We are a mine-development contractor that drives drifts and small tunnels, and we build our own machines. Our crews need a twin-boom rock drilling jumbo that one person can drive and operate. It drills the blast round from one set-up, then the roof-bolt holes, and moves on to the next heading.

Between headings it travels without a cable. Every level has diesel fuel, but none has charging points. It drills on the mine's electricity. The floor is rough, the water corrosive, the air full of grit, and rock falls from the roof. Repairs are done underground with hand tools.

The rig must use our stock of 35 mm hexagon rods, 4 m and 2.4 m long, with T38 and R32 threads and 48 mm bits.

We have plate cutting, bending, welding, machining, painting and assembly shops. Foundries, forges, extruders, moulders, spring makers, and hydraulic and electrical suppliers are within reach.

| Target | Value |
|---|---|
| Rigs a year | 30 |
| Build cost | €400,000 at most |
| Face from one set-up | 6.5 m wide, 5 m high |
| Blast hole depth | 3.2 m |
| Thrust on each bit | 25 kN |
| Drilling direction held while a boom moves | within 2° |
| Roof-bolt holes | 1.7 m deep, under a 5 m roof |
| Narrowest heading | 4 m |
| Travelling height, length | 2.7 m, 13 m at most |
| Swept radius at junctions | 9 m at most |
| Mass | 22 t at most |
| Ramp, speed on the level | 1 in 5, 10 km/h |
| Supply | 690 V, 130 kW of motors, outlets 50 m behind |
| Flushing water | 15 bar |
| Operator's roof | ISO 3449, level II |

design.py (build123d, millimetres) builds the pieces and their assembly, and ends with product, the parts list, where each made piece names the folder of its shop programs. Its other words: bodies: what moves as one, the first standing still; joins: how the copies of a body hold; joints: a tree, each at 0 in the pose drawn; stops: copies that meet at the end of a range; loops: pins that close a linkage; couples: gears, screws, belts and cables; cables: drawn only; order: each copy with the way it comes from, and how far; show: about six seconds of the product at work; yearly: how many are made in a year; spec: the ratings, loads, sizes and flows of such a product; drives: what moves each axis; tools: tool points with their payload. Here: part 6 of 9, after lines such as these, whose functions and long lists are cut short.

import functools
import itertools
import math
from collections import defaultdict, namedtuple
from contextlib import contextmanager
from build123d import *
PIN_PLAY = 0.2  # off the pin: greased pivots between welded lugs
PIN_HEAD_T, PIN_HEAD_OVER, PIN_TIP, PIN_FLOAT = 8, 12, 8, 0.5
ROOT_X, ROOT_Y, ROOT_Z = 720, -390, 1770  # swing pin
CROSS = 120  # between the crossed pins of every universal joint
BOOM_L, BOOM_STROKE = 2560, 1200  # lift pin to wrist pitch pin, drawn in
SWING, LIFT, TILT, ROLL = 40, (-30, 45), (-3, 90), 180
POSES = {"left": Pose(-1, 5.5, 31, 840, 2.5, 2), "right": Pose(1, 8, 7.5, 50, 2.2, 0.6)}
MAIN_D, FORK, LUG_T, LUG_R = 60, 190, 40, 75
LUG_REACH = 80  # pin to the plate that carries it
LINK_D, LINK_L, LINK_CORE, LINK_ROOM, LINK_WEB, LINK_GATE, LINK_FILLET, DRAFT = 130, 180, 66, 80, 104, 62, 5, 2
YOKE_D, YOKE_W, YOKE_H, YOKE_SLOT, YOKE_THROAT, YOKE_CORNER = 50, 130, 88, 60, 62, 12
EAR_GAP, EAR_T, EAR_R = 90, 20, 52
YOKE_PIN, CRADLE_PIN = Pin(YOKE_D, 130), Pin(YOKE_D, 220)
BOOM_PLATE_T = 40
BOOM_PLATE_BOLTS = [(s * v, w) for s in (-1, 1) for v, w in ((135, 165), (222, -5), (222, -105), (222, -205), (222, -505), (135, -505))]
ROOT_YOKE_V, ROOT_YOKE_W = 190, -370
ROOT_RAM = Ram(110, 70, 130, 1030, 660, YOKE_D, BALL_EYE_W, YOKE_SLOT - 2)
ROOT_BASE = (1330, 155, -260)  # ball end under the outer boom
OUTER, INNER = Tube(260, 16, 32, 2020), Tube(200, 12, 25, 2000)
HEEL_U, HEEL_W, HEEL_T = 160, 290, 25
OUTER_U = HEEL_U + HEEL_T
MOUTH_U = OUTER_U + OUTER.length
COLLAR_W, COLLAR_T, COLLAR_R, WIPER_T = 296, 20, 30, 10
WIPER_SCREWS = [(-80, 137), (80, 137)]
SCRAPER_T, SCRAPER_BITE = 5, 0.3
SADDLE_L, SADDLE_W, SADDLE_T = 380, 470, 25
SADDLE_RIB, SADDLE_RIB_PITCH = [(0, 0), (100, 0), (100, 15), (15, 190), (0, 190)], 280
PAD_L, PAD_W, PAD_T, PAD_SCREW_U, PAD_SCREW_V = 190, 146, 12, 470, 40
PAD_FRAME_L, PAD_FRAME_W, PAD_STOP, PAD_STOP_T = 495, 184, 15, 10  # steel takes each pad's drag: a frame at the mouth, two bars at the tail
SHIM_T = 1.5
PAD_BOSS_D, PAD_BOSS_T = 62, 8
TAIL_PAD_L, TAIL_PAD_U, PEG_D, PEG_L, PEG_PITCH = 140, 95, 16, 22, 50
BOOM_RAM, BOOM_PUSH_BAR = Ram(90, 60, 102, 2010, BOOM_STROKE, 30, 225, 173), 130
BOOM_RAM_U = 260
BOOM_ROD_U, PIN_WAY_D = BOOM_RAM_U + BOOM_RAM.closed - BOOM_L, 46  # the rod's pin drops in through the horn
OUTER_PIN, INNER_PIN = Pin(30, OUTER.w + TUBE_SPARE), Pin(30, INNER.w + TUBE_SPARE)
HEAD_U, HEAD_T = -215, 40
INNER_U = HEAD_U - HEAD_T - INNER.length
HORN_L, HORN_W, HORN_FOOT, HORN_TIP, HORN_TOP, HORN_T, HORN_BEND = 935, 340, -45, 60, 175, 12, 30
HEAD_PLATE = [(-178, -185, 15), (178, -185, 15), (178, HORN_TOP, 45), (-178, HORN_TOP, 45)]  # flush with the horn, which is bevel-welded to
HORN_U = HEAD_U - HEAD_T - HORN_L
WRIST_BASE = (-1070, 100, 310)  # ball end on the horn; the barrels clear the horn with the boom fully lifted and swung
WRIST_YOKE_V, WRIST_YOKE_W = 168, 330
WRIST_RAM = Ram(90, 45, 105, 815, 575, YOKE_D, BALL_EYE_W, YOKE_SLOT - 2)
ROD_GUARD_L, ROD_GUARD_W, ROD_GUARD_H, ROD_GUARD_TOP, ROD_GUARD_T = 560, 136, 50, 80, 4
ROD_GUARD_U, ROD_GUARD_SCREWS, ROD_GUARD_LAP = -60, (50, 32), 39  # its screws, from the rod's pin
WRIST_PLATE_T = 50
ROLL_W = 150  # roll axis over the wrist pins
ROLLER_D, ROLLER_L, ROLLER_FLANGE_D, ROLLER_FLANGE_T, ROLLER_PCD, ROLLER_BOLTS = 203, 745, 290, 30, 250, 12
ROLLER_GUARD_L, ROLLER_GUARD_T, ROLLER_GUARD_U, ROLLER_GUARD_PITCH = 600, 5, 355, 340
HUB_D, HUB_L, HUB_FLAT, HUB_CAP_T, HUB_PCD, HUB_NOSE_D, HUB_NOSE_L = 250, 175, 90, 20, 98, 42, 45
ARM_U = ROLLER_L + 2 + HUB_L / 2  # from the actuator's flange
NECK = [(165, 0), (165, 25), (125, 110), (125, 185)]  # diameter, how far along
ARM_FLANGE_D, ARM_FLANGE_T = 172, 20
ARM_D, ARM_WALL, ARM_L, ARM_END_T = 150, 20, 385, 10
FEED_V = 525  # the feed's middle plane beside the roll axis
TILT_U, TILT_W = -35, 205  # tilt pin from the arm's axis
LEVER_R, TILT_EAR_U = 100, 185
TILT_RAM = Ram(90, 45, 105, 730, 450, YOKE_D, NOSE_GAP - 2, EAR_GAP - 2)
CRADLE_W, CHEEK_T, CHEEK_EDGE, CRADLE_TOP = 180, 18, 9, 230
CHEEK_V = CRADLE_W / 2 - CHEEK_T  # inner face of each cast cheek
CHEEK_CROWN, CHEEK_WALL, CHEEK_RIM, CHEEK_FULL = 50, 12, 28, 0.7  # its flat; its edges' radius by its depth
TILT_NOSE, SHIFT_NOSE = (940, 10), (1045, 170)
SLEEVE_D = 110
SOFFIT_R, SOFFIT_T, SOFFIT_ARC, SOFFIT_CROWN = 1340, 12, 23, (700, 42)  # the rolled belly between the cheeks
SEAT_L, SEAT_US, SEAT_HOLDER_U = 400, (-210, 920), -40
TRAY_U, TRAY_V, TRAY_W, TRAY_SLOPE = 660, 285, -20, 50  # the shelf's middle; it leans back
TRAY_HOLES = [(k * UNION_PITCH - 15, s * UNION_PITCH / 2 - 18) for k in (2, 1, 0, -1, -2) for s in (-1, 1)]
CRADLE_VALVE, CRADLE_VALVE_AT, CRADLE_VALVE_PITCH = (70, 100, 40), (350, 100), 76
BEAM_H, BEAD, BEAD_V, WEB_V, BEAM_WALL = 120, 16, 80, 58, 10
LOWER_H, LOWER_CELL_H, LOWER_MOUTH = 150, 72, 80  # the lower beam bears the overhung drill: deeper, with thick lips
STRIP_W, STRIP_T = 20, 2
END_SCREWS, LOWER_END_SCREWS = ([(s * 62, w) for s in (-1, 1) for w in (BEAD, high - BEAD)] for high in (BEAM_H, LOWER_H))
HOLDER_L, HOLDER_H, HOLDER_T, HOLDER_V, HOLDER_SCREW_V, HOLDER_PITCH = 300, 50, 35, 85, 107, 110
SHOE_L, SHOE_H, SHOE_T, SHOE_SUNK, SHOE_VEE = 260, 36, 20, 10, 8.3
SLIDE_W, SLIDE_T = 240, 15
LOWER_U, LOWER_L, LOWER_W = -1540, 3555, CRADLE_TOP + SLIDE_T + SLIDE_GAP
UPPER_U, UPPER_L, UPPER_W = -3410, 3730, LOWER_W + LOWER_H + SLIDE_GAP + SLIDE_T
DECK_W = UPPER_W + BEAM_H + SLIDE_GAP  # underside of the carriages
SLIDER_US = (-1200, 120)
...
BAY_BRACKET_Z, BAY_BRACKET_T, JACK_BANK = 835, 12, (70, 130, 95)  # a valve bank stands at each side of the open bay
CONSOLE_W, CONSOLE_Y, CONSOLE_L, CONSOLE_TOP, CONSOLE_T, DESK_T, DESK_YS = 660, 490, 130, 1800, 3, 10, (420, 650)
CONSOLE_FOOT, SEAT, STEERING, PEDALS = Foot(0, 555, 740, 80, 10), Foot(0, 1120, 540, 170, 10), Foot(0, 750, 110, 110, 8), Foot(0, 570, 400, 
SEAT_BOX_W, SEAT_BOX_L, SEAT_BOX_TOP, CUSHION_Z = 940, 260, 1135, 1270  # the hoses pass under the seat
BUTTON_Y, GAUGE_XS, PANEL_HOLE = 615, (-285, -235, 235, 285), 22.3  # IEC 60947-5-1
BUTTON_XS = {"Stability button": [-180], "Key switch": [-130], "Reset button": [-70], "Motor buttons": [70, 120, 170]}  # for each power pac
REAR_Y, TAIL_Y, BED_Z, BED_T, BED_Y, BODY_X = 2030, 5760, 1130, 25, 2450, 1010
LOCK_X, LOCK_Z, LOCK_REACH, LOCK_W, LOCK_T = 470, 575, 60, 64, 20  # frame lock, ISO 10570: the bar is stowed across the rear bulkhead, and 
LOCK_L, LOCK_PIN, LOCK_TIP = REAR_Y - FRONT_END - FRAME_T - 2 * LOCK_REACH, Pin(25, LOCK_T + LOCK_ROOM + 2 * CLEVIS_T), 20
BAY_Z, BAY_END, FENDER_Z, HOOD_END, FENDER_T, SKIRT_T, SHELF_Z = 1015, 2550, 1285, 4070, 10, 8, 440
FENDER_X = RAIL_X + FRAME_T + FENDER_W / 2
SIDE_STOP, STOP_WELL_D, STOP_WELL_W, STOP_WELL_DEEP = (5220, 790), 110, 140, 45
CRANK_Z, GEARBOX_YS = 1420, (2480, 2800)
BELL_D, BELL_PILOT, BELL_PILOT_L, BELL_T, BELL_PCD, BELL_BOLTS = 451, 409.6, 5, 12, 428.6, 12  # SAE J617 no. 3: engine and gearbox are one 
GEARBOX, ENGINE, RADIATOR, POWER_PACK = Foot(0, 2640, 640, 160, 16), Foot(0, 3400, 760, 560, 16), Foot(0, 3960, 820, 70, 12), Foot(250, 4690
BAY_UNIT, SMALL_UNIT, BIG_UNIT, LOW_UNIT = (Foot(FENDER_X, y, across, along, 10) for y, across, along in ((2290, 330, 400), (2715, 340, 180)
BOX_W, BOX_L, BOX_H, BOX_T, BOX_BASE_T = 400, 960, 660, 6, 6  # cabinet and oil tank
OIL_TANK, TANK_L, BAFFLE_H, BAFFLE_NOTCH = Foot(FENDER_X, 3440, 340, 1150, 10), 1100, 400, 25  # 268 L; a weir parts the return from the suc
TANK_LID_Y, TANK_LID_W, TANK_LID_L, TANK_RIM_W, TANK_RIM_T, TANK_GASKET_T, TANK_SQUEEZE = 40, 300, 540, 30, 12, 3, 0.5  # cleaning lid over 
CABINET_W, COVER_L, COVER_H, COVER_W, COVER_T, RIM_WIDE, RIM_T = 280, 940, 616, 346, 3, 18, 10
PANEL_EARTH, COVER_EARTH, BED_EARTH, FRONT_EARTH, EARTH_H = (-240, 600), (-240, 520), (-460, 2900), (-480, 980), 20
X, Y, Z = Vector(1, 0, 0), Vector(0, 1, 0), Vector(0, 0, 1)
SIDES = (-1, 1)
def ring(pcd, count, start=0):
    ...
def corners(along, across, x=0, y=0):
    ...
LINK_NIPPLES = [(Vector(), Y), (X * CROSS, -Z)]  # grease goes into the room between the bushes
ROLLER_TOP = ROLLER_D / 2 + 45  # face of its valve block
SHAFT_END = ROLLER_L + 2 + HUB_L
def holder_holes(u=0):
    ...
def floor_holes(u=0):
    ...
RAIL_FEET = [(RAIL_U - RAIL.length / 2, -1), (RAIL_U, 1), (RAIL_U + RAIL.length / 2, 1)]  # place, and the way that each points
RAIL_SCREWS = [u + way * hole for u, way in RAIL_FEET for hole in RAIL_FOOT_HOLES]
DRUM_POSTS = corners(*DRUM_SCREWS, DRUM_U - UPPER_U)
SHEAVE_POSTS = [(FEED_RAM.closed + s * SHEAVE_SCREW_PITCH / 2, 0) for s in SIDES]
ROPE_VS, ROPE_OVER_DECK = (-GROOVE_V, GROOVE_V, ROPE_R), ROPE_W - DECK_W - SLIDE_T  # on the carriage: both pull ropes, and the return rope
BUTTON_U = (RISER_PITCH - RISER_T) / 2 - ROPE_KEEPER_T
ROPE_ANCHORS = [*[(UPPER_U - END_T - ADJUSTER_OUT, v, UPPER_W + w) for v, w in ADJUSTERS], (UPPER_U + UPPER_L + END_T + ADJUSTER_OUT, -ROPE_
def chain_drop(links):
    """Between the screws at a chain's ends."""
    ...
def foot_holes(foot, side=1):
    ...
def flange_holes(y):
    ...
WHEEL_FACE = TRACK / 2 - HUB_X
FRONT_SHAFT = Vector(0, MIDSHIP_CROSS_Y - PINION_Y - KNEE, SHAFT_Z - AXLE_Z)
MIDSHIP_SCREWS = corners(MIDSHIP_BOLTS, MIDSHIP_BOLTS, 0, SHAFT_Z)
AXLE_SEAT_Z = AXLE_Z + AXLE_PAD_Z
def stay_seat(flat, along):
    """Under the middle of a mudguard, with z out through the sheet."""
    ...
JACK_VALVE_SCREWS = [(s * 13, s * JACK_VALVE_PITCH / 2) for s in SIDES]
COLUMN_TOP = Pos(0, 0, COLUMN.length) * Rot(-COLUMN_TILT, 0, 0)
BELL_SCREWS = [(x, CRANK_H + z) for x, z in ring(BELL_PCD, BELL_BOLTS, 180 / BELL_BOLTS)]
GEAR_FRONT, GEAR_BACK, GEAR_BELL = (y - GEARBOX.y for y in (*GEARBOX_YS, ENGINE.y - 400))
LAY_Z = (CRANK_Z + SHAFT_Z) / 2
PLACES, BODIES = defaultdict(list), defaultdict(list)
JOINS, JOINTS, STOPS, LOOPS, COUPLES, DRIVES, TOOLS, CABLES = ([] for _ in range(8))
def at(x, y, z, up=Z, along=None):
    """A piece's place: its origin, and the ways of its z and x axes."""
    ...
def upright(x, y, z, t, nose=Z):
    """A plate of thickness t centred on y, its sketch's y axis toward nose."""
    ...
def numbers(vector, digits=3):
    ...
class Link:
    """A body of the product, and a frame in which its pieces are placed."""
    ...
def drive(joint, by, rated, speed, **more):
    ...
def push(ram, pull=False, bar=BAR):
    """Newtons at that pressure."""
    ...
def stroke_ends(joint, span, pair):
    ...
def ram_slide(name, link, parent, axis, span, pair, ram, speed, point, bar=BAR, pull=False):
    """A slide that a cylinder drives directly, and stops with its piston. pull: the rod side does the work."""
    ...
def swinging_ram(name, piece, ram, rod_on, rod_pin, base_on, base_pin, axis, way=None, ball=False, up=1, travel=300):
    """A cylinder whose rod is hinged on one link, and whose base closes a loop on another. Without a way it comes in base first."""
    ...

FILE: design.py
class Boom:
    """One boom with its feed. In every frame x runs forward along the link, y across and z up."""

    def __init__(self, name, carrier):
        self.name, self.pose = name, POSES[name]
        pose, s = self.pose, POSES[name].side
        link = lambda part, frame: Link(f"{name} {part}", frame)
        self.root = carrier.moved(at(s * ROOT_X, ROOT_Y, ROOT_Z, Z, -Y))
        self.swing = link("root link", self.root.frame * Rot(0, 0, s * pose.swing))
        self.outer = link("outer boom", self.swing.frame * Pos(CROSS, 0, 0) * Rot(0, -pose.lift, 0))
        self.inner = link("inner boom", self.outer.frame * Pos(BOOM_L + pose.out, 0, 0))
        self.knuckle = link("wrist link", self.inner.frame * Rot(0, pose.lift - pose.pitch, 0))
        self.wrist = link("wrist", self.knuckle.frame * Pos(CROSS, 0, 0) * Rot(0, 0, s * (pose.yaw - pose.swing)))
        self.arm = link("arm", self.wrist.frame * Pos(LUG_REACH + WRIST_PLATE_T + ARM_U, 0, ROLL_W))
        self.cradle = link("cradle", self.arm.frame * Pos(TILT_U, s * FEED_V, TILT_W))
        self.lower, self.upper, self.ram, self.drum, self.carriage, self.rod = (
            link(part, self.cradle.frame) for part in ("lower beam", "upper beam", "drum carriage", "hose drum", "drill carriage", "drill string"))
        self.tray = self.cradle.moved(Pos(TRAY_U, s * TRAY_V, TRAY_W) * Rot(0, TRAY_SLOPE, 0))
        self.rams, self.barrels, self.sheaves = {}, {}, []
        self.head_eye = (HEAD_U - HEAD_T - 70, -s * (HORN_W / 2 + EYE_REACH), 90)

    def cross_link(self, link, way):
        with link.group(link.name, way):
            casting = link.put("Cross link", Location())
            link.main_bushes(casting, (0, 0, 0), Z)
            link.main_bushes(casting, (CROSS, 0, 0), Y)
            for centre, out in LINK_NIPPLES:
                link.put("Grease nipple", at(*(centre + out * LINK_D / 2), out), out)

    def tripod(self, what, ram, plate, piece, nose, yoke_v, yoke_w, boom, base):
        """Two cylinders, each from a ball on the boom to a yoke, and the plate whose lugs point toward nose and take yokes and cross link."""
        for k, which in zip(SIDES, "ab"):
            name, foot = f"{self.name} {what} cylinder {which}", (base[0], k * base[1], base[2])
            seat = plate.frame * Pos(0, k * yoke_v, yoke_w)
            aim = (seat.inverse() * Pos(boom.point(*foot))).position
            yoke = Link(f"{name} yoke", seat * Rot(0, 0, math.degrees(math.atan2(aim.Y, aim.X))))
            yoke.joint(f"{name} swivel", "hinge", plate, Z)
            up = k if ram is ROOT_RAM else -1  # a root cylinder turns its valve and pipe outward, clear of the jack under it
            self.rams[what, k], self.barrels[what, k] = swinging_ram(name, f"{what.capitalize()} cylinder", ram, yoke, (CROSS, 0, 0), boom, foot, Y, ball=True, up=up)
            boom.pin("Yoke pin", YOKE_PIN, foot, Y * k, Z * nose.X)
            with yoke.group(yoke.name, -X, travel=CROSS):
                body = yoke.put("Cylinder yoke", Location())
                yoke.keeper(body, (CROSS, 0, 0), Y * k * nose.X, -X)
                yoke.put("Yoke bush", Pos(0, 0, -YOKE_H / 2), Z, press=body)
            yoke.pin("Yoke pin", YOKE_PIN, (CROSS, 0, 0), Y * k * nose.X, -X)
        with plate.group(f"{self.name} {piece.lower()}", -nose):
            back = plate.put(piece, at(LUG_REACH if nose.X < 0 else -LUG_REACH - BOOM_PLATE_T, 0, 0, X))
            for w in (FORK / 2, -FORK / 2 - LUG_T):
                plate.put("Main lug", at(0, 0, w, Z, nose.cross(Z)), nose, weld=back)
            for k in SIDES:
                for w in (-EAR_GAP / 2 - EAR_T, EAR_GAP / 2):
                    ear = plate.put("Yoke ear", at(0, k * yoke_v, yoke_w + w, Z, nose.cross(Z)), nose, weld=back)
                plate.keeper(ear, (0, k * yoke_v, yoke_w), Z, -nose)
        plate.main_pin((0, 0, 0), Z * nose.X, nose)
        for k in SIDES:
            plate.pin("Yoke pin", YOKE_PIN, (0, k * yoke_v, yoke_w), Z, -nose)

    def hanger(self, what, parent, seat, axis, chain, heading, lean=0):
        """A chain that swings on a screw at seat, and the ring on it; gives the ring's middle, with x along the hoses."""
        out = parent.way(axis)
        up = (Z - out * out.Z).normalized().rotate(Axis((0, 0, 0), out), lean)
        link = Link(f"{self.name} {what} hanger", Plane(parent.point(*seat), x_dir=out.cross(up), z_dir=up).location)
        middle = SHOULDER_L - CHAIN_WIRE / 2 - 0.1
        low = link.moved(Pos(0, middle - CHAIN_WIRE / 2, 1.1 - chain_drop(CHAIN_LINKS[chain])))
        foot = (0, HANGER_FOOT - 20, -HANGER_DROP)
        ring_seat = low.moved(Pos(*foot) * Pos(0, 0, -HANGER_PLATE_T) * Rot(0, 0, heading) * Rot(180, 0, 0))
        with link.group(link.name, Y):
            low.put("Hose hanger", Location())
            ring_seat.put("Hose ring", Location(), Z)
            low.screws(10, 16, [foot], Z)
            link.put(f"{chain} chain", Pos(0, middle, 0), Y)
            low.screws(12, 25, [(0, CHAIN_WIRE, 0)], Y)
            low.put("Hanger nut", at(0, -HANGER_PLATE_T, 0, -Y), -Y)
        parent.put("Chain screw", at(*seat, axis), axis)
        link.joint(link.name, "hinge", parent, Y, point=(0, middle, 0), slack=True)
        return ring_seat.moved(Pos(0, 0, RING_FOOT))

    def telescope(self):
        outer, inner, s = self.outer, self.inner, self.pose.side
        rod_pin = (BOOM_ROD_U, 0, 0)
        walls = [outer.moved(at(MOUTH_U, 0, 0, way, X)) for way in (Y, Z, -Y, -Z)]
        flats = [inner.moved(at(*(X * (INNER_U + TAIL_PAD_U) + way * INNER.w / 2), way, X)) for way in (Y, Z, -Y, -Z)]
        with outer.group(f"{outer.name} weldment"):
            tube = outer.put("Outer boom tube", at(OUTER_U, 0, 0, X))
            heel = outer.put("Heel plate", at(HEEL_U, 0, 0, X), -X, weld=tube)
            outer.put("Mouth collar", at(MOUTH_U, 0, 0, X), X, weld=tube)
            saddle = outer.put("Saddle plate", at(ROOT_BASE[0], 0, -OUTER.w / 2 - SADDLE_T), -Z, weld=tube)
            for k in SIDES:
                outer.put("Heel cheek", upright(0, k * (FORK + LUG_T) / 2, 0, LUG_T, -X), -X, weld=heel)
                for j in SIDES:
                    outer.put("Saddle rib", at(ROOT_BASE[0] + j * SADDLE_RIB_PITCH / 2 - k * EAR_T / 2, k * OUTER.w / 2, -OUTER.w / 2, X * k, Y * k), Y * k, weld=[tube, saddle])
                    ear = outer.put("Saddle ear", upright(ROOT_BASE[0], k * (ROOT_BASE[1] + j * (EAR_GAP + EAR_T) / 2), ROOT_BASE[2], EAR_T, -Z), -Z, weld=saddle)
                outer.keeper(ear, (ROOT_BASE[0], k * ROOT_BASE[1], ROOT_BASE[2]), Y * k, Z)
                for wall in walls:
                    wall.put("Pad boss", at(-PAD_SCREW_U, k * PAD_SCREW_V, OUTER.w / 2), Z, weld=tube)
            for u in CLAMP_US:
                outer.put("Clamp arm", at(u, -s * CLAMP_V, -RING_FOOT - CLAMP_ARM_T, Z, X * -s), Y * -s, weld=tube)
        outer.step([outer.copy("Hose ring", Pos(u, -s * CLAMP_V, -RING_FOOT)) for u in CLAMP_US], Z)
        outer.screws(10, 25, [(u, -s * CLAMP_V, -RING_FOOT - CLAMP_ARM_T) for u in CLAMP_US], -Z)
        with inner.group(f"{inner.name} with cylinder", X):
            with inner.group(f"{inner.name} weldment"):
                tube = inner.put("Inner boom tube", at(INNER_U, 0, 0, X))
                head = inner.put("Head plate", at(HEAD_U - HEAD_T, 0, 0, X), X, weld=tube)
                horn = inner.put("Horn", at(HORN_U, 0, 0), Z, weld=head)
                seat = inner.put("Horn seat", at(WRIST_BASE[0], 0, HORN_TOP), Z, weld=horn)
                for k in SIDES:
                    inner.put("Head cheek", at(0, k * (FORK + LUG_T) / 2 - LUG_T / 2, 0, Y, Z), X, weld=head)
                    for piece, j in (("Horn ear", -1), ("Horn hook", 1)):
                        ear = inner.put(piece, upright(WRIST_BASE[0], k * (WRIST_BASE[1] + j * (EAR_GAP + EAR_T) / 2), WRIST_BASE[2], EAR_T), Z, weld=seat)
                    inner.keeper(ear, (WRIST_BASE[0], k * WRIST_BASE[1], WRIST_BASE[2]), Y * k, -Z)
                inner.put("Hose eye", at(*self.head_eye, Z, X * -s), Y * -s, weld=horn)
                for flat, j in itertools.product(flats, SIDES):
                    flat.put("Pad stop", Pos(j * (TAIL_PAD_L + PAD_STOP + PIN_PLAY) / 2, 0, 0), Z, weld=tube)  # welded on the side away from the pad
            for wall in walls:
                back = wall.moved(Pos(0, 0, OUTER.w / 2 - OUTER.wall))
                over_stops = [numbers(back.way(move)) for move in (Z * 2 * PAD_T, -X * INNER.length)]
                for piece, u, w in (("Pad frame", 0, PAD_STOP_T), ("Mouth pad", PAD_STOP + PAD_L / 2, SHIM_T + PAD_T), ("Pad shim", PAD_STOP + PAD_L / 2, SHIM_T)):
                    back.step([back.copy(piece, Pos(-u, 0, -w))], path=over_stops)
            for flat in flats:
                pegs = [flat.put("Pad peg", Pos(j * PEG_PITCH / 2, 0, -INNER.wall), Z, press=tube) for j in SIDES]
                flat.put("Tail shim", Location(), Z)
                flat.put("Tail pad", Pos(0, 0, SHIM_T), Z, press=pegs)  # the outer tube shuts it in
            self.rams["telescope"] = [outer.copy("Telescope cylinder barrel", Pos(BOOM_RAM_U, 0, 0)), inner.copy("Telescope cylinder rod", at(*rod_pin, Y))]
            inner.step(self.rams["telescope"], -X)
            inner.pin("Inner tube pin", INNER_PIN, rod_pin, Z, tube=INNER)
        outer.pin("Outer tube pin", OUTER_PIN, (BOOM_RAM_U, 0, 0), Y * s, tube=OUTER)
        drawn_out = dict.fromkeys(BODIES[inner.name], numbers(outer.way(X) * (BOOM_STROKE - 10 - self.pose.out)))  # takes the horn off the mouth
        for wall in walls:
            wall.screws(12, 35, [(-PAD_SCREW_U, k * PAD_SCREW_V, OUTER.w / 2 + PAD_BOSS_T) for k in SIDES], Z, aside=drawn_out)
        for k in SIDES:
            for piece, u in (("Wiper lip", 0), ("Wiper half", SCRAPER_T)):
                outer.step([outer.copy(piece, at(MOUTH_U + COLLAR_T + u, 0, 0, X, Y * k))], Z * k, aside=drawn_out)
            outer.screws(8, 30, [(MOUTH_U + COLLAR_T + SCRAPER_T + WIPER_T, v, k * w) for v, w in WIPER_SCREWS], X, aside=drawn_out)

    def roll_unit(self):
        wrist, arm, s = self.wrist, self.arm, self.pose.side
        housing = wrist.moved(at(LUG_REACH + WRIST_PLATE_T, 0, ROLL_W, X, Y * -s))
        shaft = arm.moved(at(-ARM_U, 0, 0, X, Y * s))
        self.rams["roll"] = [housing.copy("Roll actuator housing", Location()), shaft.copy("Roll actuator shaft", Location())]
        wrist.step(self.rams["roll"], X)
        housing.screws(16, 55, [(x, y, ROLLER_FLANGE_T) for x, y in ring(ROLLER_PCD, ROLLER_BOLTS, 180 / ROLLER_BOLTS)], Z, then=lambda p: (Vector(p.X, p.Y) * 3,))
        cover = housing.moved(at(ROLLER_TOP, 0, ROLLER_GUARD_U, X, Z))
        with cover.group(f"{self.name} actuator guard", Z):
            guard = cover.put("Actuator guard", Location())
            for k in SIDES:
                cover.put("Guard end", at(k * ROLLER_GUARD_L / 2, 0, 0, X * k, Y * k), X * k, weld=guard)
        housing.screws(10, 20, [(ROLLER_TOP + ROLLER_GUARD_T, 0, ROLLER_GUARD_U + k * ROLLER_GUARD_PITCH / 2) for k in SIDES], X)
        with arm.group(f"{arm.name} weldment", X):
            hub = shaft.put("Arm hub", Pos(0, 0, SHAFT_END - HUB_L))
            neck = arm.put("Arm neck", at(0, s * HUB_FLAT, 0, Y * s), Y * s, weld=hub)
            flange = arm.put("Arm flange", at(0, s * (HUB_FLAT + NECK[-1][1]), 0, Y * s), Y * s, weld=neck)
            tube = arm.put("Arm tube", at(0, s * (HUB_FLAT + NECK[-1][1] + ARM_FLANGE_T), 0, Y * s), Y * s, weld=flange)
            for piece, v, t in (("Arm lever", -FORK - LUG_T, LUG_T), ("Arm ear", -EAR_GAP - EAR_T, EAR_T), ("Arm ear", EAR_GAP + EAR_T, EAR_T), ("Arm lever", FORK + LUG_T, LUG_T)):
                plate = arm.put(piece, upright(0, s * (FEED_V + v / 2), 0, t), Y * s, weld=tube)
                if v == -EAR_GAP - EAR_T:
                    arm.keeper(plate, (TILT_EAR_U, s * FEED_V, 0), Y * -s, -X)
            arm.put("Arm end", at(0, s * (HUB_FLAT + NECK[-1][1] + ARM_FLANGE_T + ARM_L), 0, Y * s), Y * s, weld=tube)
        with shaft.group(f"{self.name} hub cap", Z):
            shaft.put("Hub nose", Pos(0, 0, SHAFT_END + HUB_CAP_T), Z, weld=shaft.put("Hub cap", Pos(0, 0, SHAFT_END)))
        shaft.screws(16, 50, [(x, y, SHAFT_END + HUB_CAP_T) for x, y in ring(HUB_PCD, 6)], Z)

    def holders(self, link, u, plate_w, up, bracket=False):
        """Two holders with their shoes, over (1) or under (-1) the plate whose underside is at plate_w."""
        face = plate_w + SLIDE_T * (up > 0)
        for k in SIDES:
            seat = link.moved(at(u, k * HOLDER_V, face + up * HOLDER_H / 2, Y * -k))
            with seat.group(f"holder {len(PLACES['Slide holder']) + 1}", -Z, travel=HOLDER_T + SHOE_T):
                holder = seat.put("Slide holder", Location())
                seat.put("Slide shoe", Pos(0, 0, -SHOE_SUNK), Z, press=holder)
        s = self.pose.side * bracket
        heads = [(x, y, face - up * SLIDE_T) for x, y in holder_holes(u) if s * y <= 0]
        riders = (self.ram, self.drum, self.carriage, self.rod, *self.sheaves)
        ahead = {"aside": {name: numbers(link.way(X) * 1.5 * HOLDER_L) for rider in riders for name in BODIES[rider.name]}} if bracket else {}  # takes the sheave slide off the screws
        if link is self.carriage:
            link.step([link.copy("Carriage screw", Pos(*p)) for p in heads], Z, travel=50)
        elif link is self.cradle:
            link.screws(12, 45, heads, -Z, then=lambda p: [Y * math.copysign(400, p.Y)])  # in from the side, over the cheek's swell
        else:
            link.screws(12, 45, heads, Z * -up, travel=400 * bracket, **ahead)
        if bracket:
            with link.group(f"{self.name} hose bracket", Y * s):
                angle = link.put("Hose bracket", at(u, 0, UPPER_W, Z, X * s))
                v = s * BRACKET[1][0]
                link.put("Hose loop", at(u + BRACKET_L / 2 - HOSE_LOOP.d, v, FEED_HOSE_W, X * s, Z), Y * -s, weld=angle)
                link.put("Bracket web", at(u - s * BRACKET_WEB_T / 2, v, FEED_HOSE_W, X * s, Y * s), Y * -s)
                link.screws(8, 20, [(u, v + s * BRACKET_T, FEED_HOSE_W + w) for w in BRACKET_SCREWS], Y * s)
            link.screws(12, 55, [(x, y, UPPER_W + BRACKET_T) for x, y in holder_holes(u) if s * y > 0], Z, travel=400, **ahead)

    def cradle_unit(self):
        cradle, s = self.cradle, self.pose.side
        with cradle.group(f"{cradle.name} weldment"):
            sleeve = cradle.put("Pivot sleeve", upright(0, 0, 0, LINK_L))
            sides = {k: cradle.put(f"{which} cradle cheek", at(0, k * CHEEK_V, 0, -Y), Y * k, weld=sleeve) for k, which in zip(SIDES, ("Left", "Right"))}
            cradle.keeper(sides[-s], (TILT_NOSE[0], 0, TILT_NOSE[1]), Y * -s, Z, CRADLE_PIN)
            cradle.put("Cradle belly", at(SOFFIT_CROWN[0], CHEEK_V, SOFFIT_CROWN[1] - SOFFIT_R, -Y, Z), -Z, weld=sides.values())
            for u in SEAT_US:
                cradle.put("Cradle seat", at(u, 0, CRADLE_TOP), Z, weld=sides.values())
            tray = self.tray.put(f"{self.name.capitalize()} hose tray", Location(), Y * s, weld=sides[s])
            for u, v in TRAY_HOLES:
                self.tray.put("Drill union", Pos(u, s * v, 0), Z, travel=60, weld=tray)
        cradle.main_bushes(sleeve, (0, 0, 0), Y)
        cradle.put("Grease nipple", at(-SLEEVE_D / 2, 0, 0, -X), -X)
        valve = cradle.moved(at(CRADLE_VALVE_AT[0], -s * (CHEEK_V + CHEEK_CROWN), CRADLE_VALVE_AT[1], Y * -s))
        valve.put("Cradle valve", Location(), Z)
        valve.screws(8, 50, [(0, k * CRADLE_VALVE_PITCH / 2, CRADLE_VALVE[2]) for k in SIDES], Z)

    def under_beam(self, link, piece, u, beam_w, ear=None, pin=None, pitch=CLEVIS_GAP + CLEVIS_T, t=CLEVIS_T):
        """A plate that is screwed under a beam, and the two ears on it for a cylinder's pin."""
        if ear:
            with link.group(f"{link.name} clevis", -Z):
                foot = link.put(piece, at(u, 0, beam_w - SLIDE_T))
                for k in SIDES:
                    link.put(ear, upright(pin[0], k * pitch / 2, pin[1], t, -Z), -Z, weld=foot)
        else:
            link.put(piece, at(u, 0, beam_w - SLIDE_T), -Z)
        link.screws(10, 35, [(x, y, beam_w - SLIDE_T) for x, y in floor_holes(u)], -Z)

    def beam(self, link, which, u, w, deep):
        """A beam with its four strips."""
        beam = link.put(f"{which} beam", Pos(u, 0, w))
        for k in SIDES:
            for high in (BEAD, deep - BEAD):
                link.put(f"{which} strip", at(u, k * (BEAD_V + STRIP_T * math.sqrt(2)), w + high, X, (Z - Y) * k), Y * k, glue=beam)  # laid in sealant

    def end_screws(self, link):
        return LOWER_END_SCREWS if link is self.lower else END_SCREWS

    def tail_screws(self, link, u, w):
        link.screws(12, 50, [(u - END_T, v, w + high) for v, high in self.end_screws(link)], -X)

    def guide_head(self, link, piece, u, w, nose=False):
        """The plate on a beam's front end, with the rod guide on top."""
        t = NOSE_PLATE_T if nose else END_T
        with link.group(f"{link.name} head", X):
            plate = link.put(piece, at(u, 0, w, X))
            link.put("Guide shelf", at(u + t, 0, SHELF_TOP - SHELF_T), Z, weld=plate)
            if nose:
                link.put("Pad seat", at(u + t, 0, NOSE_PAD_W, X), X, weld=plate)
                link.put("Nose cover", at(u + t, 0, w, X, Z), X, weld=plate)
            with link.group(f"{link.name} guide", Z):
                back = (u + t - GUIDE_BACK - GUIDE_T / 2, 0, ROD_W)
                link.put("Rod guide", at(*back, X))
                link.put("Guide bush", at(*back, X), -X)
                link.circlip(GUIDE_BUSH, back, X)
            link.screws(12, 35, [(u + t - GUIDE_BACK, k * GUIDE_SCREW_V, SHELF_TOP - SHELF_T) for k in SIDES], -Z)
        link.screws(12, t + 25, [(u + t, v, w + high) for v, high in self.end_screws(link)], X)
        if nose:
            return link.put("Nose pad", at(u + t + PAD_SEAT_T, 0, NOSE_PAD_W, X), X)

    def sheave(self, which, middle, axis):
        """A sheave with its bearing, which comes in from above."""
        sheave = Link(f"{self.name} {which} sheave", self.ram.frame * at(*middle, axis))
        low = Pos(0, 0, -SHEAVE_BEARING[2] / 2)
        with self.ram.group(sheave.name, Z):
            rim = sheave.put("Rope sheave", Pos(0, 0, -SHEAVE_T / 2))
            rings = [Link(self.ram.name, sheave.frame).copy("Sheave bearing inner", low), sheave.copy("Sheave bearing outer", low)]
            sheave.step(rings, Z)
            JOINS.append([rings[1], rim, "press"])
        self.sheaves.append(sheave)

    def feed_cylinder(self):
        """Its rod is fast to the tail plate; its barrel rides on the drum carriage behind and on the sheave slide in front."""
        upper, ram, deck_top = self.upper, self.ram, DECK_W + SLIDE_T
        tail, pin = Pos(UPPER_U, 0, UPPER_W + FEED_RAM_W), (SHEAVE_U, 0, UPPER_W + FEED_RAM_W)
        with ram.group(f"{self.name} feed cylinder", Z):
            self.rams["feed"] = [upper.copy("Feed cylinder rod", tail), ram.copy("Feed cylinder barrel", tail)]
            ram.step(self.rams["feed"])
            self.sheave("pull", pin, Y)
            ram.pin("Sheave pin", SHEAVE_PIN, pin, Y)
        upper.put("Upper tail plate", at(UPPER_U - END_T, 0, UPPER_W, X), -X)
        self.tail_screws(upper, UPPER_U, UPPER_W)
        upper.screws(16, 50, [(UPPER_U - END_T, 0, UPPER_W + FEED_RAM_W)], -X)
        self.far_stop = [ram.put("Sheave slide", at(SHEAVE_U, 0, DECK_W), Z)]
        seat = (DRUM_U, 0, deck_top + DRUM_FOOT_H)
        with ram.group(ram.name, Z):
            plate = ram.put("Drum carriage", at(DRUM_U, 0, DECK_W))
            ram.put("Drum stud", Pos(*seat), Z, weld=plate)
            ram.put("Sheave guard", Pos(DRUM_U, 0, deck_top) * Rot(0, 0, 180 - SHEAVE_GUARD_ARC / 2), Z, weld=plate)
        ram.screws(12, 35, [(UPPER_U + u, v, deck_top) for u, v in DRUM_POSTS + SHEAVE_POSTS], Z)
        for u in (DRUM_U, SHEAVE_U):
            self.holders(ram, u, DECK_W, -1)
        self.sheave("return", (DRUM_U, 0, ROPE_W + GROOVE_V), Z)
        self.drum.put("Hose drum", Pos(DRUM_U, 0, FEED_HOSE_W - DRUM_H / 2 + PIN_FLOAT / 2), Z)
        ram.circlip(DRUM_PIN, seat, Z)

    def drill_carriage(self):
        carriage, deck_top = self.carriage, DECK_W + SLIDE_T
        with carriage.group(carriage.name, Z):
            plate = carriage.put("Drill carriage", at(CARRIAGE_U, 0, DECK_W))
            for k in SIDES:
                carriage.put("Drill riser", at(CARRIAGE_U + k * RISER_PITCH / 2, 0, deck_top, Z, X * k), Z, weld=plate)
        self.far_stop.insert(0, plate)
        for k, ropes in zip(SIDES, (ROPE_VS[2:], ROPE_VS[:2])):  # the return rope ends at the rear riser, the pull ropes at the front one
            self.holders(carriage, CARRIAGE_U + k * CARRIAGE_HOLDER_U, DECK_W, -1)
            face = CARRIAGE_U + k * BUTTON_U
            carriage.put("Rope keeper", at(face - ROPE_KEEPER_T * (k < 0), 0, deck_top, X), Z)
            flange, cartridge = (TENSIONER_FLANGE, TENSIONER_L) if k < 0 else (0, 0)
            if cartridge:
                carriage.put("Rope tensioner", at(face, 0, deck_top, X), Z)
            carriage.screws(8, 25 + flange, [(face + flange, v, deck_top + w) for v, w in ROPE_KEEPER_SCREWS], X * -k)
            carriage.step([carriage.copy("Rope button", at(face + cartridge, v, ROPE_W, X * -k)) for v in ropes], Z)
        self.rams["drill"] = [carriage.copy("Rock drill housing", Pos(CARRIAGE_U, 0, ROD_W)), self.rod.copy("Rock drill shank", Pos(CARRIAGE_U, 0, ROD_W))]
        carriage.step(self.rams["drill"], Z)
        carriage.screws(16, 55, [(u, v, ROD_W - DRILL_AXIS + 25) for u, v in corners(RISER_PITCH, 2 * DRILL_BOLT_V, CARRIAGE_U)], Z)

    def upper_feed(self):
        upper, lower = self.upper, self.lower
        self.beam(upper, "Upper", UPPER_U, UPPER_W, BEAM_H)
        self.under_beam(upper, "Slider plate", SLIDER_US[0], UPPER_W)
        self.under_beam(upper, "Slider plate", SLIDER_US[1], UPPER_W, "Nesting ear", (NEST_U, NEST_W), NEST_GAP + NEST_EAR_T, NEST_EAR_T)
        self.feed_cylinder()
        self.drill_carriage()
        self.guide_head(upper, "Middle plate", UPPER_U + UPPER_L, UPPER_W)
        for (u, v, w), way in zip(ROPE_ANCHORS, (-X, -X, X)):
            upper.put("Rope adjuster", at(u - way.X * 12, v, w, way), way, travel=ADJUSTER_L + 20)
        self.rams["nest"] = [lower.copy("Nesting cylinder barrel", Pos(NEST_BASE_U, 0, NEST_W)), upper.copy("Nesting cylinder rod", Pos(NEST_U, 0, NEST_W))]
        upper.step(self.rams["nest"], -Z)
        upper.pin("Nesting pin", NEST_PIN, (NEST_U, 0, NEST_W), -Y)
        with lower.group(f"{lower.name} tail", -X):  # pinned to the cylinder before that is lowered into the beam
            plate = lower.put("Lower tail plate", at(LOWER_U - END_T, 0, LOWER_W, X))
            for k in SIDES:
                lower.put("Nesting ear", upright(NEST_BASE_U, k * (NEST_GAP + NEST_EAR_T) / 2, NEST_W, NEST_EAR_T, X), X, weld=plate)
        lower.pin("Nesting pin", NEST_PIN, (NEST_BASE_U, 0, NEST_W), -Y)

    def feed(self):
        lower, upper, s = self.lower, self.upper, self.pose.side
        self.beam(lower, "Lower", LOWER_U, LOWER_W, LOWER_H)
        self.under_beam(lower, "Clevis foot", CLEVIS_U, LOWER_W, "Clevis ear", (SHIFT_U, SHIFT_NOSE[1]))
        web = lower.moved(at(0, s * WEB_V, LOWER_W + WEB_HOLE_H, Y * s))
        with upper.group(f"{self.name} upper feed", Z):
            self.upper_feed()
        self.tail_screws(lower, LOWER_U, LOWER_W)
        for u in SLIDER_US:
            self.holders(upper, u, UPPER_W - SLIDE_T, -1, bracket=u == BRACKET_U)
        with web.group(f"{self.name} hose rail", Z):
            rail = web.put("Hose rail", at(RAIL_U, 0, RAIL_FOOT_T, -Y))
            stay = web.put("Rail stay", Pos(RAIL_U, 0, RAIL_FOOT_T), -Z, weld=rail)
            for (u, k), leg in zip(RAIL_FEET, (rail, stay, rail)):
                web.put("Rail foot", at(u, 0, 0, Z, X * k), -Z, weld=leg)
        web.screws(8, 20, [(u, 0, RAIL_FOOT_T) for u in RAIL_SCREWS], Z, travel=RAIL.out - RAIL.d)
        self.pad = self.guide_head(lower, "Nose plate", LOWER_U + LOWER_L, LOWER_W, nose=True)
        u = CARRIAGE_U + DRILL_NOSE_U + SHANK_L - COUPLING_L / 2
        self.rod.step([self.rod.copy("Rod coupling", Pos(u, 0, ROD_W))], X, travel=COUPLING_L)
        u += COUPLING_L / 2
        self.rod.put("Drill rod", Pos(u, 0, ROD_W), X)
        self.bit, self.tip = self.rod.put("Button bit", Pos(u + ROD_L - BIT_DEEP, 0, ROD_W), X), (u + ROD_L - BIT_DEEP + BIT_L, 0, ROD_W)
        self.rams["shift"] = [lower.copy("Extension cylinder barrel", Pos(SHIFT_U, 0, SHIFT_NOSE[1])), self.cradle.copy("Extension cylinder rod", Pos(SHIFT_NOSE[0], 0, SHIFT_NOSE[1]))]
        lower.step(self.rams["shift"], -Z)
        lower.pin("Clevis pin", CLEVIS_PIN, (SHIFT_U, 0, SHIFT_NOSE[1]), -Y)

    def build(self):
        name, s = self.name, self.pose.side
        root, outer, inner, wrist, arm, cradle = self.root, self.outer, self.inner, self.wrist, self.arm, self.cradle
        with root.group(f"{name} boom", X):
            self.telescope()
            self.cross_link(self.swing, -X)
            outer.main_pin((0, 0, 0), -Y, -X)
            self.tripod("root", ROOT_RAM, root, "Boom plate", X, ROOT_YOKE_V, ROOT_YOKE_W, outer, ROOT_BASE)
        root.screws(20, 70, [(-LUG_REACH, v, w) for v, w in BOOM_PLATE_BOLTS], X, singly=True)
        self.cross_link(self.knuckle.moved(at(CROSS, 0, 0, Z, -X)), -X)
        inner.main_pin((0, 0, 0), -Y, X)
        self.tripod("wrist", WRIST_RAM, wrist, "Wrist plate", -X, WRIST_YOKE_V, WRIST_YOKE_W, inner, WRIST_BASE)
        for k in SIDES:
            rod = Link(self.barrels["wrist", k].name.replace("barrel", "rod"), PLACES["Wrist cylinder rod"][(k - 3) // 2])
            rod.put("Rod guard", Pos(ROD_GUARD_U + ROD_GUARD_LAP, 0, ROD_GUARD_TOP), Z)
            rod.screws(8, 16, [(u, v, ROD_GUARD_TOP + ROD_GUARD_T) for u, v in corners(*ROD_GUARD_SCREWS, ROD_GUARD_U)], Z)
        self.roll_unit()
        with cradle.group(cradle.name, Z):
            self.cradle_unit()
        arm.main_pin((TILT_U, s * FEED_V, TILT_W), Y * -s, Z)
        nose, foot = (TILT_NOSE[0], 0, TILT_NOSE[1]), (TILT_EAR_U, s * FEED_V, 0)
        self.rams["tilt"], self.barrels["tilt"] = swinging_ram(f"{name} tilt cylinder", "Tilt cylinder", TILT_RAM, arm, foot, cradle, nose, Y, -Z, up=-1)
        arm.pin("Yoke pin", YOKE_PIN, foot, Y * -s, -X)
        cradle.pin("Cradle pin", CRADLE_PIN, nose, Y * -s, Z)
        with self.lower.group(f"{name} feed", -X):
            self.feed()
        for u in SEAT_US:
            self.holders(cradle, u + SEAT_HOLDER_U, CRADLE_TOP, 1)
        cradle.pin("Nose pin", NOSE_PIN, (SHIFT_NOSE[0], 0, SHIFT_NOSE[1]), Y * -s)
        self.head_ring = self.hanger("head", inner, (HEAD_U - HEAD_T / 2, -s * HEAD_PLATE[1][0], HEAD_CHAIN_W), Y * -s, "Short", 90 + s * 90)
        self.hub_ring = self.hanger("hub", arm, (HUB_L / 2 + HUB_CAP_T + HUB_NOSE_L, 0, 0), X, HUB_CHAIN[name], 90 + s * 30, -s * CHAIN_LEAN)
        self.axes()

    def axes(self):
        """Positive is outward, upward and forward. Torques are the cylinders' forces on their levers."""
        name, pose, s, rams = self.name, self.pose, self.pose.side, self.rams
        swing = self.swing.joint(f"{name} boom swing", "hinge", self.root, Z * s, (-SWING - pose.swing, SWING - pose.swing))
        lift = self.outer.joint(f"{name} boom lift", "hinge", self.swing, -Y, [a - pose.lift for a in LIFT])
        # both cylinders of a pair work both axes: equal strokes lift, opposite strokes swing; each axis names one
        drive(swing, rams["root", -1], (push(ROOT_RAM) + push(ROOT_RAM, True)) * ROOT_YOKE_V * 0.8e-3, 8, **{"with": lift})
        drive(lift, rams["root", 1], 2 * push(ROOT_RAM) * -ROOT_YOKE_W * 0.85e-3, 6, **{"with": swing})
        ram_slide(f"{name} boom extension", self.inner, self.outer, X, (-pose.out, BOOM_STROKE - pose.out), rams["telescope"], BOOM_RAM, 150, (INNER_U, 0, 0), pull=True)
        bent, turned = pose.pitch - pose.lift, pose.yaw - pose.swing
        pitch = self.knuckle.joint(f"{name} wrist pitch", "hinge", self.inner, -Y, (-LIFT[1] - bent, -LIFT[0] - bent))
        yaw = self.wrist.joint(f"{name} wrist yaw", "hinge", self.knuckle, Z * s, (-SWING - turned, SWING - turned))
        drive(pitch, rams["wrist", -1], 2 * push(WRIST_RAM, True) * WRIST_YOKE_W * 0.85e-3, 6, **{"with": yaw})
        drive(yaw, rams["wrist", 1], (push(WRIST_RAM) + push(WRIST_RAM, True)) * WRIST_YOKE_V * 0.85e-3, 8, **{"with": pitch})
        drive(self.arm.joint(f"{name} feed roll", "hinge", self.wrist, X * s, (-ROLL, ROLL)), rams["roll"], 10200, 15)
        drive(self.cradle.joint(f"{name} feed tilt", "hinge", self.arm, -Y, TILT), rams["tilt"], push(TILT_RAM, True) * 0.25, 8)
        ram_slide(f"{name} feed extension", self.lower, self.cradle, X, (SHIFT_AHEAD - SHIFT_RAM.stroke, SHIFT_AHEAD), rams["shift"][::-1], SHIFT_RAM, 150, (0, 0, LOWER_W), SHIFT_BAR, pull=True)
        ram_slide(f"{name} feed telescope", self.upper, self.lower, X, (0, NEST_RAM.stroke), rams["nest"], NEST_RAM, 150, (0, 0, UPPER_W), NEST_BAR)
        travel = self.carriage.joint(f"{name} drill travel", "slide", self.upper, X, (0, DRILL_STROKE), (CARRIAGE_U, 0, DECK_W))
        half = self.ram.joint(f"{name} feed cylinder", "slide", self.upper, X, (0, FEED_RAM.stroke), (DRUM_U, 0, DECK_W))
        stroke_ends(half, (0, FEED_RAM.stroke), rams["feed"])
        stroke_ends(travel, [0], rams["feed"])
        stroke_ends(travel, [DRILL_STROKE], self.far_stop)
        COUPLES.append({"follows": half, "drive": travel, "ratio": 0.5, "cable": True})
        drive(travel, rams["feed"], push(FEED_RAM) / 2, 300)
        self.drum.joint(self.drum.name, "hinge", self.ram, Z, point=(DRUM_U, 0, FEED_HOSE_W))  # hoses and ropes turn drum and sheaves
        for sheave in self.sheaves:
            sheave.joint(sheave.name, "hinge", self.ram, Z)
        drive(self.rod.joint(f"{name} rod rotation", "hinge", self.carriage, X, point=(CARRIAGE_U + DRILL_NOSE_U, 0, ROD_W)), rams["drill"], 557, 1740, brake=False)
        TOOLS.append({"on": self.bit, "at": numbers(self.rod.point(*self.tip)), "payload_kg": 0})


front, rear, rocker, roof = Link("front frame"), Link("rear frame"), Link("rear axle", at(0, WHEELBASE, AXLE_Z, Z, -X)), Link("roof")
FLOOR_TOP, BED_TOP, PORT_X = FLOOR_Z + FLOOR_T, BED_Z + BED_T, FENDER_X - BOX_W / 2 + BOX_T
STOP_WELL_X = SKIRT_T + STOP_WELL_DEEP - BODY_X
front_shaft, midship, middle_shaft, rear_shaft = (Link(f"{name} shaft", Pos(0, 0, z)) for name, z in (("front", AXLE_Z), ("midship", SHAFT_Z), ("middle", SHAFT_Z), ("rear", AXLE_Z)))
column_top = front.moved(Pos(0, STEERING.y, FLOOR_TOP) * COLUMN_TOP)
tank_lid = rear.moved(Pos(FENDER_X, OIL_TANK.y + TANK_LID_Y, FENDER_Z + BOX_BASE_T + BOX_H + TANK_RIM_T + TANK_GASKET_T - TANK_SQUEEZE + BOX_T))
panel = rear.moved(at(CABINET_W / 2 - FENDER_X, BIG_UNIT.y, FENDER_Z + BOX_BASE_T, -X, Z))  # the cabinet's back wall: x up, y aft, z into the cabinet


def lengthwise(side, x, t, y=0, z=0):
    """A plate in the y-z plane, from x outward on that side."""
    return at(side * (x + t / 2) - t / 2, y, z, X)


def stand(link, piece, foot, z, t=12, side=1, grip=None, way=Z, **more):
    """A bought unit on its foot, with its four screws."""
    name = link.put(piece, Pos(side * foot.x, foot.y, z), way, travel=1500)
    link.screws(foot.d, grip or 25, [(x, y, z + t) for x, y in foot_holes(foot, side)], Z, **more)
    return name


def lamp(link, kind, point, way, **more):
    link.step([link.copy(f"{kind} {part}", at(*point, way)) for part in ("lamp", "lens")], None if more else way, **more)


def stop_button(link, point, way, t):
    link.put("Stop button", at(*point, way), way)
    link.put("Stop contacts", at(*(Vector(point) - way * t), way), -way, travel=40)


def jack_post(link, carrier):
    """In a frame on the jack's axis whose y points away from what carries it."""
    post = link.put("Jack post", at(0, -JACK_WEB, (JACK_TOP + JACK_POST_Z) / 2, Y, Z), Y, travel=300, weld=carrier)
    link.put("Jack collar", Pos(0, 0, JACK_POST_Z - JACK_PLATE_T), -Z, weld=post)
    link.put("Jack cap", Pos(0, 0, JACK_TOP), Z, weld=post)
    return post


def jack(name, link, then=None):
    leg = Link(name, link.frame)
    with leg.group(name, -Z, travel=800):
        pair = [link.copy("Jack barrel", Pos(0, 0, JACK_TOP)), leg.copy("Jack rod", Pos(0, 0, FOOT_H))]
        leg.step(pair)
        leg.put("Jack foot", Location(), -Z)
        leg.screws(20, 70, [(0, 0, FOOT_H - 40)], -Z)
    link.screws(16, 40, [(s * JACK_SCREW_PITCH / 2, 0, JACK_TOP + JACK_PLATE_T) for s in SIDES], Z)
    valve = link.moved(at(0, JACK_PAD_Y, JACK_VALVE_Z, Y))
    valve.put("Holding valve", Location(), Z, travel=100)
    valve.screws(8, 50, [(x, y, JACK_VALVE_T) for x, y in JACK_VALVE_SCREWS], Z, then=then)
    ram_slide(name, leg, link, Z, (JACK_LIFT - JACK_RAM.stroke, JACK_LIFT), pair, JACK_RAM, 50, (0, 0, JACK_POST_Z))


def geared(follows, driver, ratio, between):
    COUPLES.append({"follows": follows.name, "drive": driver.name, "ratio": ratio, "between": between, "unit": True})


def flange_screws(shaft, y, way, then=lambda p: (X * p.X * 1.2, Z * -800)):
    shaft.screws(10, 30, flange_holes(y + way.Y * FLANGE_T), way, then=then)


def midship_screws(link, y, **more):
    link.screws(12, 40, [(x, y - MIDSHIP_T, z) for x, z in MIDSHIP_SCREWS], -Y, **more)


def axle(which, link, shaft, way=None):
    """The housing with its pinion, which turns with shaft, and its two hubs."""
    hubs = [Link(f"{which} {name} wheel", at(s * HUB_X, link.frame.position.Y, AXLE_Z, X * s)) for s, name in zip(SIDES, POSES)]
    pinion, names = Link(shaft.name, link.frame).copy("Axle pinion", Location()), [hub.copy("Wheel hub", Location()) for hub in hubs]
    link.step([link.copy(f"{which.capitalize()} axle", Location()), pinion, *names], way, travel=600)
    for hub, name in zip(hubs, names):
        hub.joint(hub.name, "hinge", link, Z * hub.way(Z).X)
        geared(hub, shaft, -link.way(Y).Y / AXLE_RATIO, [name, pinion])
    return hubs


def front_cardan():
    """From the front axle's pinion over two crosses at equal angles to the bearing on the bulkhead."""
    knee, upper = Link("front cross", front_shaft.frame * Pos(0, PINION_Y + KNEE, 0)), Link("midship cross", Pos(0, MIDSHIP_CROSS_Y, SHAFT_Z))
    tube = Link("cardan shaft", Plane(knee.point(), x_dir=X, z_dir=X.cross(FRONT_SHAFT)).location)
    parts = [front.copy("Front midship housing", Pos(0, FRONT_END, SHAFT_Z)), midship.copy("Midship shaft", Pos(0, FRONT_END, 0)), upper.copy("Cardan cross", Location()),
             tube.copy("Front shaft", Location()), knee.copy("Cardan cross", Location()), front_shaft.copy("Flange yoke", Pos(0, PINION_Y, 0))]
    front.step(parts, path=[[0, -340, 0], [0, 0, -700]])
    midship_screws(front, FRONT_END, then=lambda p: (X * p.X - Y * 260, Z * -700))
    for link, parent, axis, point in ((front_shaft, front, Y, (0, PINION_Y / 2, 0)), (knee, front_shaft, Z, Vector()), (tube, knee, X, Vector()), (upper, tube, X, Vector()),
                                      (midship, front, Y, (0, FRONT_END, 0))):
        link.joint(link.name, "hinge", parent, axis, point=point)
    journals(upper, midship)


def journals(cross, shaft):
    LOOPS.extend({"between": [cross.name, shaft.name], "at": numbers(cross.point(0, 0, s * 52)), "axis": numbers(Z)} for s in SIDES)


def centre_cardan():
    """Across the hinge. At full lock each cross bends by 21 degrees, and the spline closes by 27 mm."""
    first, second = (Link(f"{name} hinge cross", Pos(0, HINGE_Y + s * CENTRE_CROSS, SHAFT_Z)) for s, name in zip(SIDES, ("front", "rear")))
    sleeve, spline = Link("slip sleeve", first.frame), Link("slip shaft", first.frame)
    pair = [sleeve.copy("Slip sleeve", Location()), spline.copy("Slip shaft", Location())]
    front.step([midship.copy("Centre yoke", Pos(0, CENTRE_YS[0], 0)), first.copy("Centre cross", Location()), *pair, second.copy("Centre cross", Location()),
                middle_shaft.copy("Centre yoke", at(0, CENTRE_YS[1], 0, Z, -X))], Y, travel=600)
    flange_screws(midship, CENTRE_YS[0], Y, lambda p: (X * p.X * 1.2, Y * 900))
    for link, parent, axis in ((first, midship, Z), (sleeve, first, X)):
        link.joint(link.name, "hinge", parent, axis)
    stroke_ends(spline.joint(spline.name, "slide", sleeve, Y, SLIP, (0, CENTRE_CROSS, 0)), SLIP, pair)
    second.joint(second.name, "hinge", spline, X)
    journals(second, middle_shaft)


def power_train():
    crank, lay_shaft = Link("crankshaft", Pos(0, 0, CRANK_Z)), Link("layshaft", Pos(0, 0, LAY_Z))
    shafts = {"Rear output": rear_shaft, "Front output": middle_shaft, "Gearbox layshaft": lay_shaft, "Gearbox input": crank}
    links, names = list(shafts.values()), [link.copy(piece, Pos(0, GEARBOX.y, 0)) for piece, link in shafts.items()]
    rear.step([rear.copy("Transmission", Pos(0, GEARBOX.y, BED_TOP)), *names], Z, travel=1500)
    rear.screws(16, 40, [(x, y, BED_TOP + 20) for x, y in foot_holes(GEARBOX)], Z)
    for link in links:
        link.joint(link.name, "hinge", rear, Y, point=(0, GEARBOX.y, 0))
    for follows, driver, ratio in ((0, 1, -1), (2, 1, -GEAR_RATIO), (3, 2, -GEAR_RATIO)):
        geared(links[follows], links[driver], ratio, [names[follows], names[driver]])
    rear.step([rear.copy("Rear midship housing", Pos(0, REAR_Y, SHAFT_Z)), middle_shaft.copy("Middle shaft", Pos(0, REAR_Y, 0))], -Y, travel=1000)
    midship_screws(rear, REAR_Y)
    flange_screws(middle_shaft, GEARBOX_YS[0], -Y)
    ends = [Pos(0, GEARBOX_YS[1], 0), at(0, WHEELBASE - PINION_Y, 0, Z, -X)]
    rear_shaft.step([*(rear_shaft.copy("Coupling sleeve", end) for end in ends), rear_shaft.copy("Rear shaft", ends[0])], -Z)
    flange_screws(rear_shaft, GEARBOX_YS[1], Y)
    flange_screws(rear_shaft, WHEELBASE - PINION_Y, -Y)
    diesel = [rear.copy("Diesel engine", Pos(0, ENGINE.y, BED_TOP)), crank.copy("Engine crankshaft", at(0, GEARBOX.y + GEAR_BELL, 0, Y))]
    rear.step(diesel, path=[[0, 50, 0], [0, 0, 1500]])
    rear.screws(10, 30, [(x, GEARBOX.y + GEAR_BELL - BELL_T, BED_TOP + z) for x, z in BELL_SCREWS], -Y,
                then=lambda p: (X * (math.copysign(BELL_D / 2 + 30, p.X) - p.X), Z * 1200))
    rear.screws(16, 40, [(x, y, BED_TOP + 20) for x, y in foot_holes(ENGINE)], Z)
    drive(middle_shaft.name, diesel, ENGINE_TORQUE * GEAR_RATIO**2 * 0.85, round(6 * ENGINE_RPM / GEAR_RATIO**2))  # first gear, 4.6 km/h; top gear gives 12


def wheel(hub):
    rim, tyre = (hub.copy(piece, Pos(0, 0, WHEEL_FACE)) for piece in ("Wheel rim", "Tyre"))
    hub.step([rim, tyre], Z)
    hub.step([hub.copy("Wheel nut", Pos(x, y, WHEEL_FACE + RIM_DISC_T)) for x, y in ring(WHEEL_PCD, WHEEL_STUDS)], Z, travel=200)


def trunk_seat(link, side):
    """The foot of the ring that holds one side's hoses on a frame."""
    x, y, z = TRUNK_CLAMPS[link is rear]
    return link.moved(at(side * x, y, z, X * -side) * Pos(0, 0, -RING_FOOT))


def trunk_arm(link, side, on, nose):
    seat = trunk_seat(link, side)
    link.put("Clamp arm", at(*seat.point(0, 0, -CLAMP_ARM_T), seat.way(Z), nose.cross(seat.way(Z))), nose, weld=on)


def trunk_rings(link, slope):
    for s in SIDES:
        trunk_seat(link, s).put("Hose ring", Rot(0, 0, s * slope), Z, travel=50)
        trunk_seat(link, s).screws(10, 25, [(0, 0, -CLAMP_ARM_T)], -Z, then=lambda p: (X * (-300 if link is rear else 300),))


def lock_fork(link, x, y, nose, bulkhead):
    return [link.put("Lock ear", at(x, y + nose.Y * LOCK_REACH, z, Z, nose.cross(Z)), nose, weld=bulkhead) for z in (LOCK_Z - CLEVIS_T, LOCK_Z + LOCK_PIN.grip - 2 * CLEVIS_T)]


def frame_lock(forks):
    y, top = REAR_Y - LOCK_REACH, LOCK_Z + LOCK_PIN.grip - CLEVIS_T
    bar = rear.put("Lock bar", Pos(LOCK_X - LOCK_L / 2, y, LOCK_Z), -Y, travel=150)
    for x, ears in forks.items():
        rear.put("Lock pin", at(x, y, top, -Z), Z, travel=LOCK_PIN.grip + LOCK_TIP + 2, snap=[*ears, bar])  # its balls snap through all three plates


def front_weldment():
    bulkhead = front.put("Front bulkhead", upright(0, FRONT_END + FRAME_T / 2, 0, FRAME_T))
    sides = {s: front.put("Front side", lengthwise(s, RAIL_X, FRAME_T), -Y, weld=bulkhead) for s in SIDES}
    lugs = [front.put("Hinge lug", Pos(0, HINGE_Y, z + w), Y, weld=bulkhead) for z in HINGE_ZS for w in (-FORK / 2 - LUG_T, FORK / 2)]
    for s in SIDES:
        for w in (EAR_GAP / 2, -EAR_GAP / 2 - EAR_T):
            ear = front.put("Yoke ear", at(s * (RAIL_X - LUG_REACH), STEER_BASE_Y, SHAFT_Z + w, Z, Y * s), X * -s, weld=sides[s])
        front.keeper(ear, (s * (RAIL_X - LUG_REACH), STEER_BASE_Y, SHAFT_Z), -Z, X * s)
        for k, (piece, z) in enumerate((("Lug spacer", HINGE_ZS[0]), ("Hinge rib", SHAFT_Z), ("Lug spacer", HINGE_ZS[1]))):
            front.put(piece, lengthwise(s, HINGE_RIB_X, FRAME_T, FRONT_END + FRAME_T, z), Y, weld=[bulkhead, *lugs[k:k + 2]])
        trunk_arm(front, s, bulkhead, Y)
    lock_fork(front, LOCK_X, FRONT_END + FRAME_T, Y, bulkhead)
    front.put("Front diaphragm", Pos(0, FRONT_END, HINGE_ZS[0] - FRAME_T / 2), -Z, weld=[*sides.values(), bulkhead])
    seats = [front.put("Axle seat", at(s * RAIL_X, 0, AXLE_SEAT_Z, Z, X * s), -Z, weld=sides[s]) for s in SIDES]
    for k in SIDES:
        front.put("Axle web", upright(0, k * AXLE_WEB_Y, 0, AXLE_WEB_T), Z, weld=[*sides.values(), *seats])
    top = front.put("Front top", Pos(0, 0, FRAME_TOP), Z, weld=sides.values())
    floor = front.put("Floor plate", Pos(0, 0, FLOOR_Z), Z, weld=[*sides.values(), bulkhead])
    front.put("Earth stud", at(FRONT_EARTH[0], FRONT_END + FRAME_T, FRONT_EARTH[1], Y), Y, weld=bulkhead)
    box = front.put("Seat box", at(0, FRONT_END - SEAT_BOX_L, FLOOR_TOP, Y, Z), Z, weld=[floor, bulkhead])
    front.put("Seat plate", Pos(0, 0, SEAT_BOX_TOP - DESK_T), Z, weld=[box, bulkhead])
    column_top.put("Column cap", Location(), Z, weld=front.put("Steering column", Pos(0, STEERING.y, FLOOR_TOP), Z, weld=floor))
    for s in SIDES:
        front.put("Bay bracket", at(s * JACK_VALVES.x, JACK_VALVES.y, BAY_BRACKET_Z - BAY_BRACKET_T, Z, X * s), -Y, weld=sides[s])
    with front.group("cross beam", -Y):
        face = front.put("Cross beam face", upright(0, CROSS_FRONT + CROSS_WEB_T / 2, 0, CROSS_WEB_T))
        decks = [front.put(f"Cross beam {piece}", Pos(0, JACK_Y, z), Y, weld=face)
                 for piece, z in (("deck", CROSS_DECK_Z), ("floor", CROSS_BEAM_Z), ("top", CROSS_DECK_Z + CROSS_DECK_T + CROSS_ROOM))]
        front.put("Cross beam back", upright(0, CROSS_BACK - CROSS_WEB_T / 2, 0, CROSS_WEB_T), Y, weld=[*decks, *sides.values()])
    for s in SIDES:
        front.put("Lamp guard", at(s * LAMP_X, CROSS_FRONT, LAMP_Z, -Y), -Y, weld=face)
        for y in OUTRIGGER_YS:
            front.put("Outrigger", at(s * (RAIL_X + FRAME_T), y + s * FLOOR_T / 2, FLOOR_Z, Y * -s, X * s), X * s, weld=[sides[s], floor])
        cheeks = [front.put("Step cheek", at(s * FLOOR_W / 2, STEP_Y + k * (STEP_L - STEP_T) / 2 + s * STEP_T / 2, FLOOR_Z, Y * -s, X * s), -Z, weld=floor) for k in SIDES]
        front.put("Step tread", Pos(s * (FLOOR_W / 2 - 30), STEP_Y, FLOOR_Z - STEP_H), -Z, weld=cheeks)
        cheek = front.put("Mudguard cheek", lengthwise(s, TOP_W / 2, MUDGUARD_T), X * s, weld=top)
        guard = front.moved(Pos(s * (TOP_W / 2 + MUDGUARD_T + MUDGUARD_W / 2), 0, 0))
        stays = [guard.moved(stay_seat(*stay).location).put("Mudguard stay", Pos(0, 0, -STAY_T), X * s, weld=cheek) for stay in MUDGUARD_STAYS]
        guard.put("Mudguard", Location(), X * s, weld=[cheek, *stays])  # stitch-welded from below


def boom_support():
    base = front.put("Support base", Pos(0, 0, SUPPORT_Z))
    face = front.put("Support face", upright(0, SUPPORT_Y + SUPPORT_T / 2, 0, SUPPORT_T), Z, weld=base)
    front.put("Nose shell", Pos(0, SUPPORT_Y, SUPPORT_FLOOR), -Y, weld=[base, face])
    webs = []
    for s in SIDES:
        webs.append(front.put("Support web", lengthwise(s, SUPPORT_WEB_X, SUPPORT_WEB_T, SUPPORT_Y + SUPPORT_T), Z, travel=1000, weld=[base, face]))
        wrapper = front.put("Support wrapper", Pos(s * (SUPPORT_SIDE_X + SUPPORT_WEB_X + SUPPORT_WEB_T) / 2, SUPPORT_Y + SUPPORT_T, 0), Y, travel=700, weld=[face, webs[-1]])
        front.put("Support side", lengthwise(s, SUPPORT_SIDE_X, SUPPORT_WEB_T, SUPPORT_Y + SUPPORT_T), X * s, weld=[face, wrapper])
    shelf = front.put("Valve shelf", Pos(0, 0, VALVE_SHELF_Z), Z, weld=webs)
    bulkhead = front.put("Hose bulkhead", upright(0, BULKHEAD_Y + BULKHEAD_T / 2, 0, BULKHEAD_T), Z, weld=shelf)
    for s, (x, z) in itertools.product(SIDES, BULKHEAD_HOLES):
        front.put("Line union", at(s * x, BULKHEAD_Y, z, -Y), -Y, travel=60, weld=bulkhead)
    for s in SIDES:
        front.put("Bulkhead block", at(0, BULKHEAD_Y + (s - 1) * BULKHEAD_BLOCK_T / 2, 0, Y * -s, X * s), -Y, travel=100, weld=bulkhead)


def console():
    with front.group("console weldment"):
        shell = front.put("Console shell", at(0, CONSOLE_Y, FLOOR_TOP + DESK_T, Y, Z))
        front.put("Console desk", Pos(0, 0, CONSOLE_TOP - DESK_T), Z, weld=shell)
        for s in SIDES:
            front.put("Console foot", Pos(s * CONSOLE_FOOT.across / 2, CONSOLE_FOOT.y, FLOOR_TOP), -Z, weld=shell)
    for s in SIDES:
        stand(front, "Boom valve bank", BOOM_VALVES, CONSOLE_TOP, side=s, grip=20)
    stop_button(front, (0, BUTTON_Y, CONSOLE_TOP), Z, DESK_T)
    for piece, xs in BUTTON_XS.items():
        front.step([front.copy(piece, Pos(x, BUTTON_Y, CONSOLE_TOP)) for x in xs], Z)
        front.step([front.copy("Contact block", Pos(x, BUTTON_Y, CONSOLE_TOP - DESK_T)) for x in xs], -Z, travel=40)
    front.step([front.copy("Pressure gauge", Pos(x, BUTTON_Y, CONSOLE_TOP)) for x in GAUGE_XS], Z)
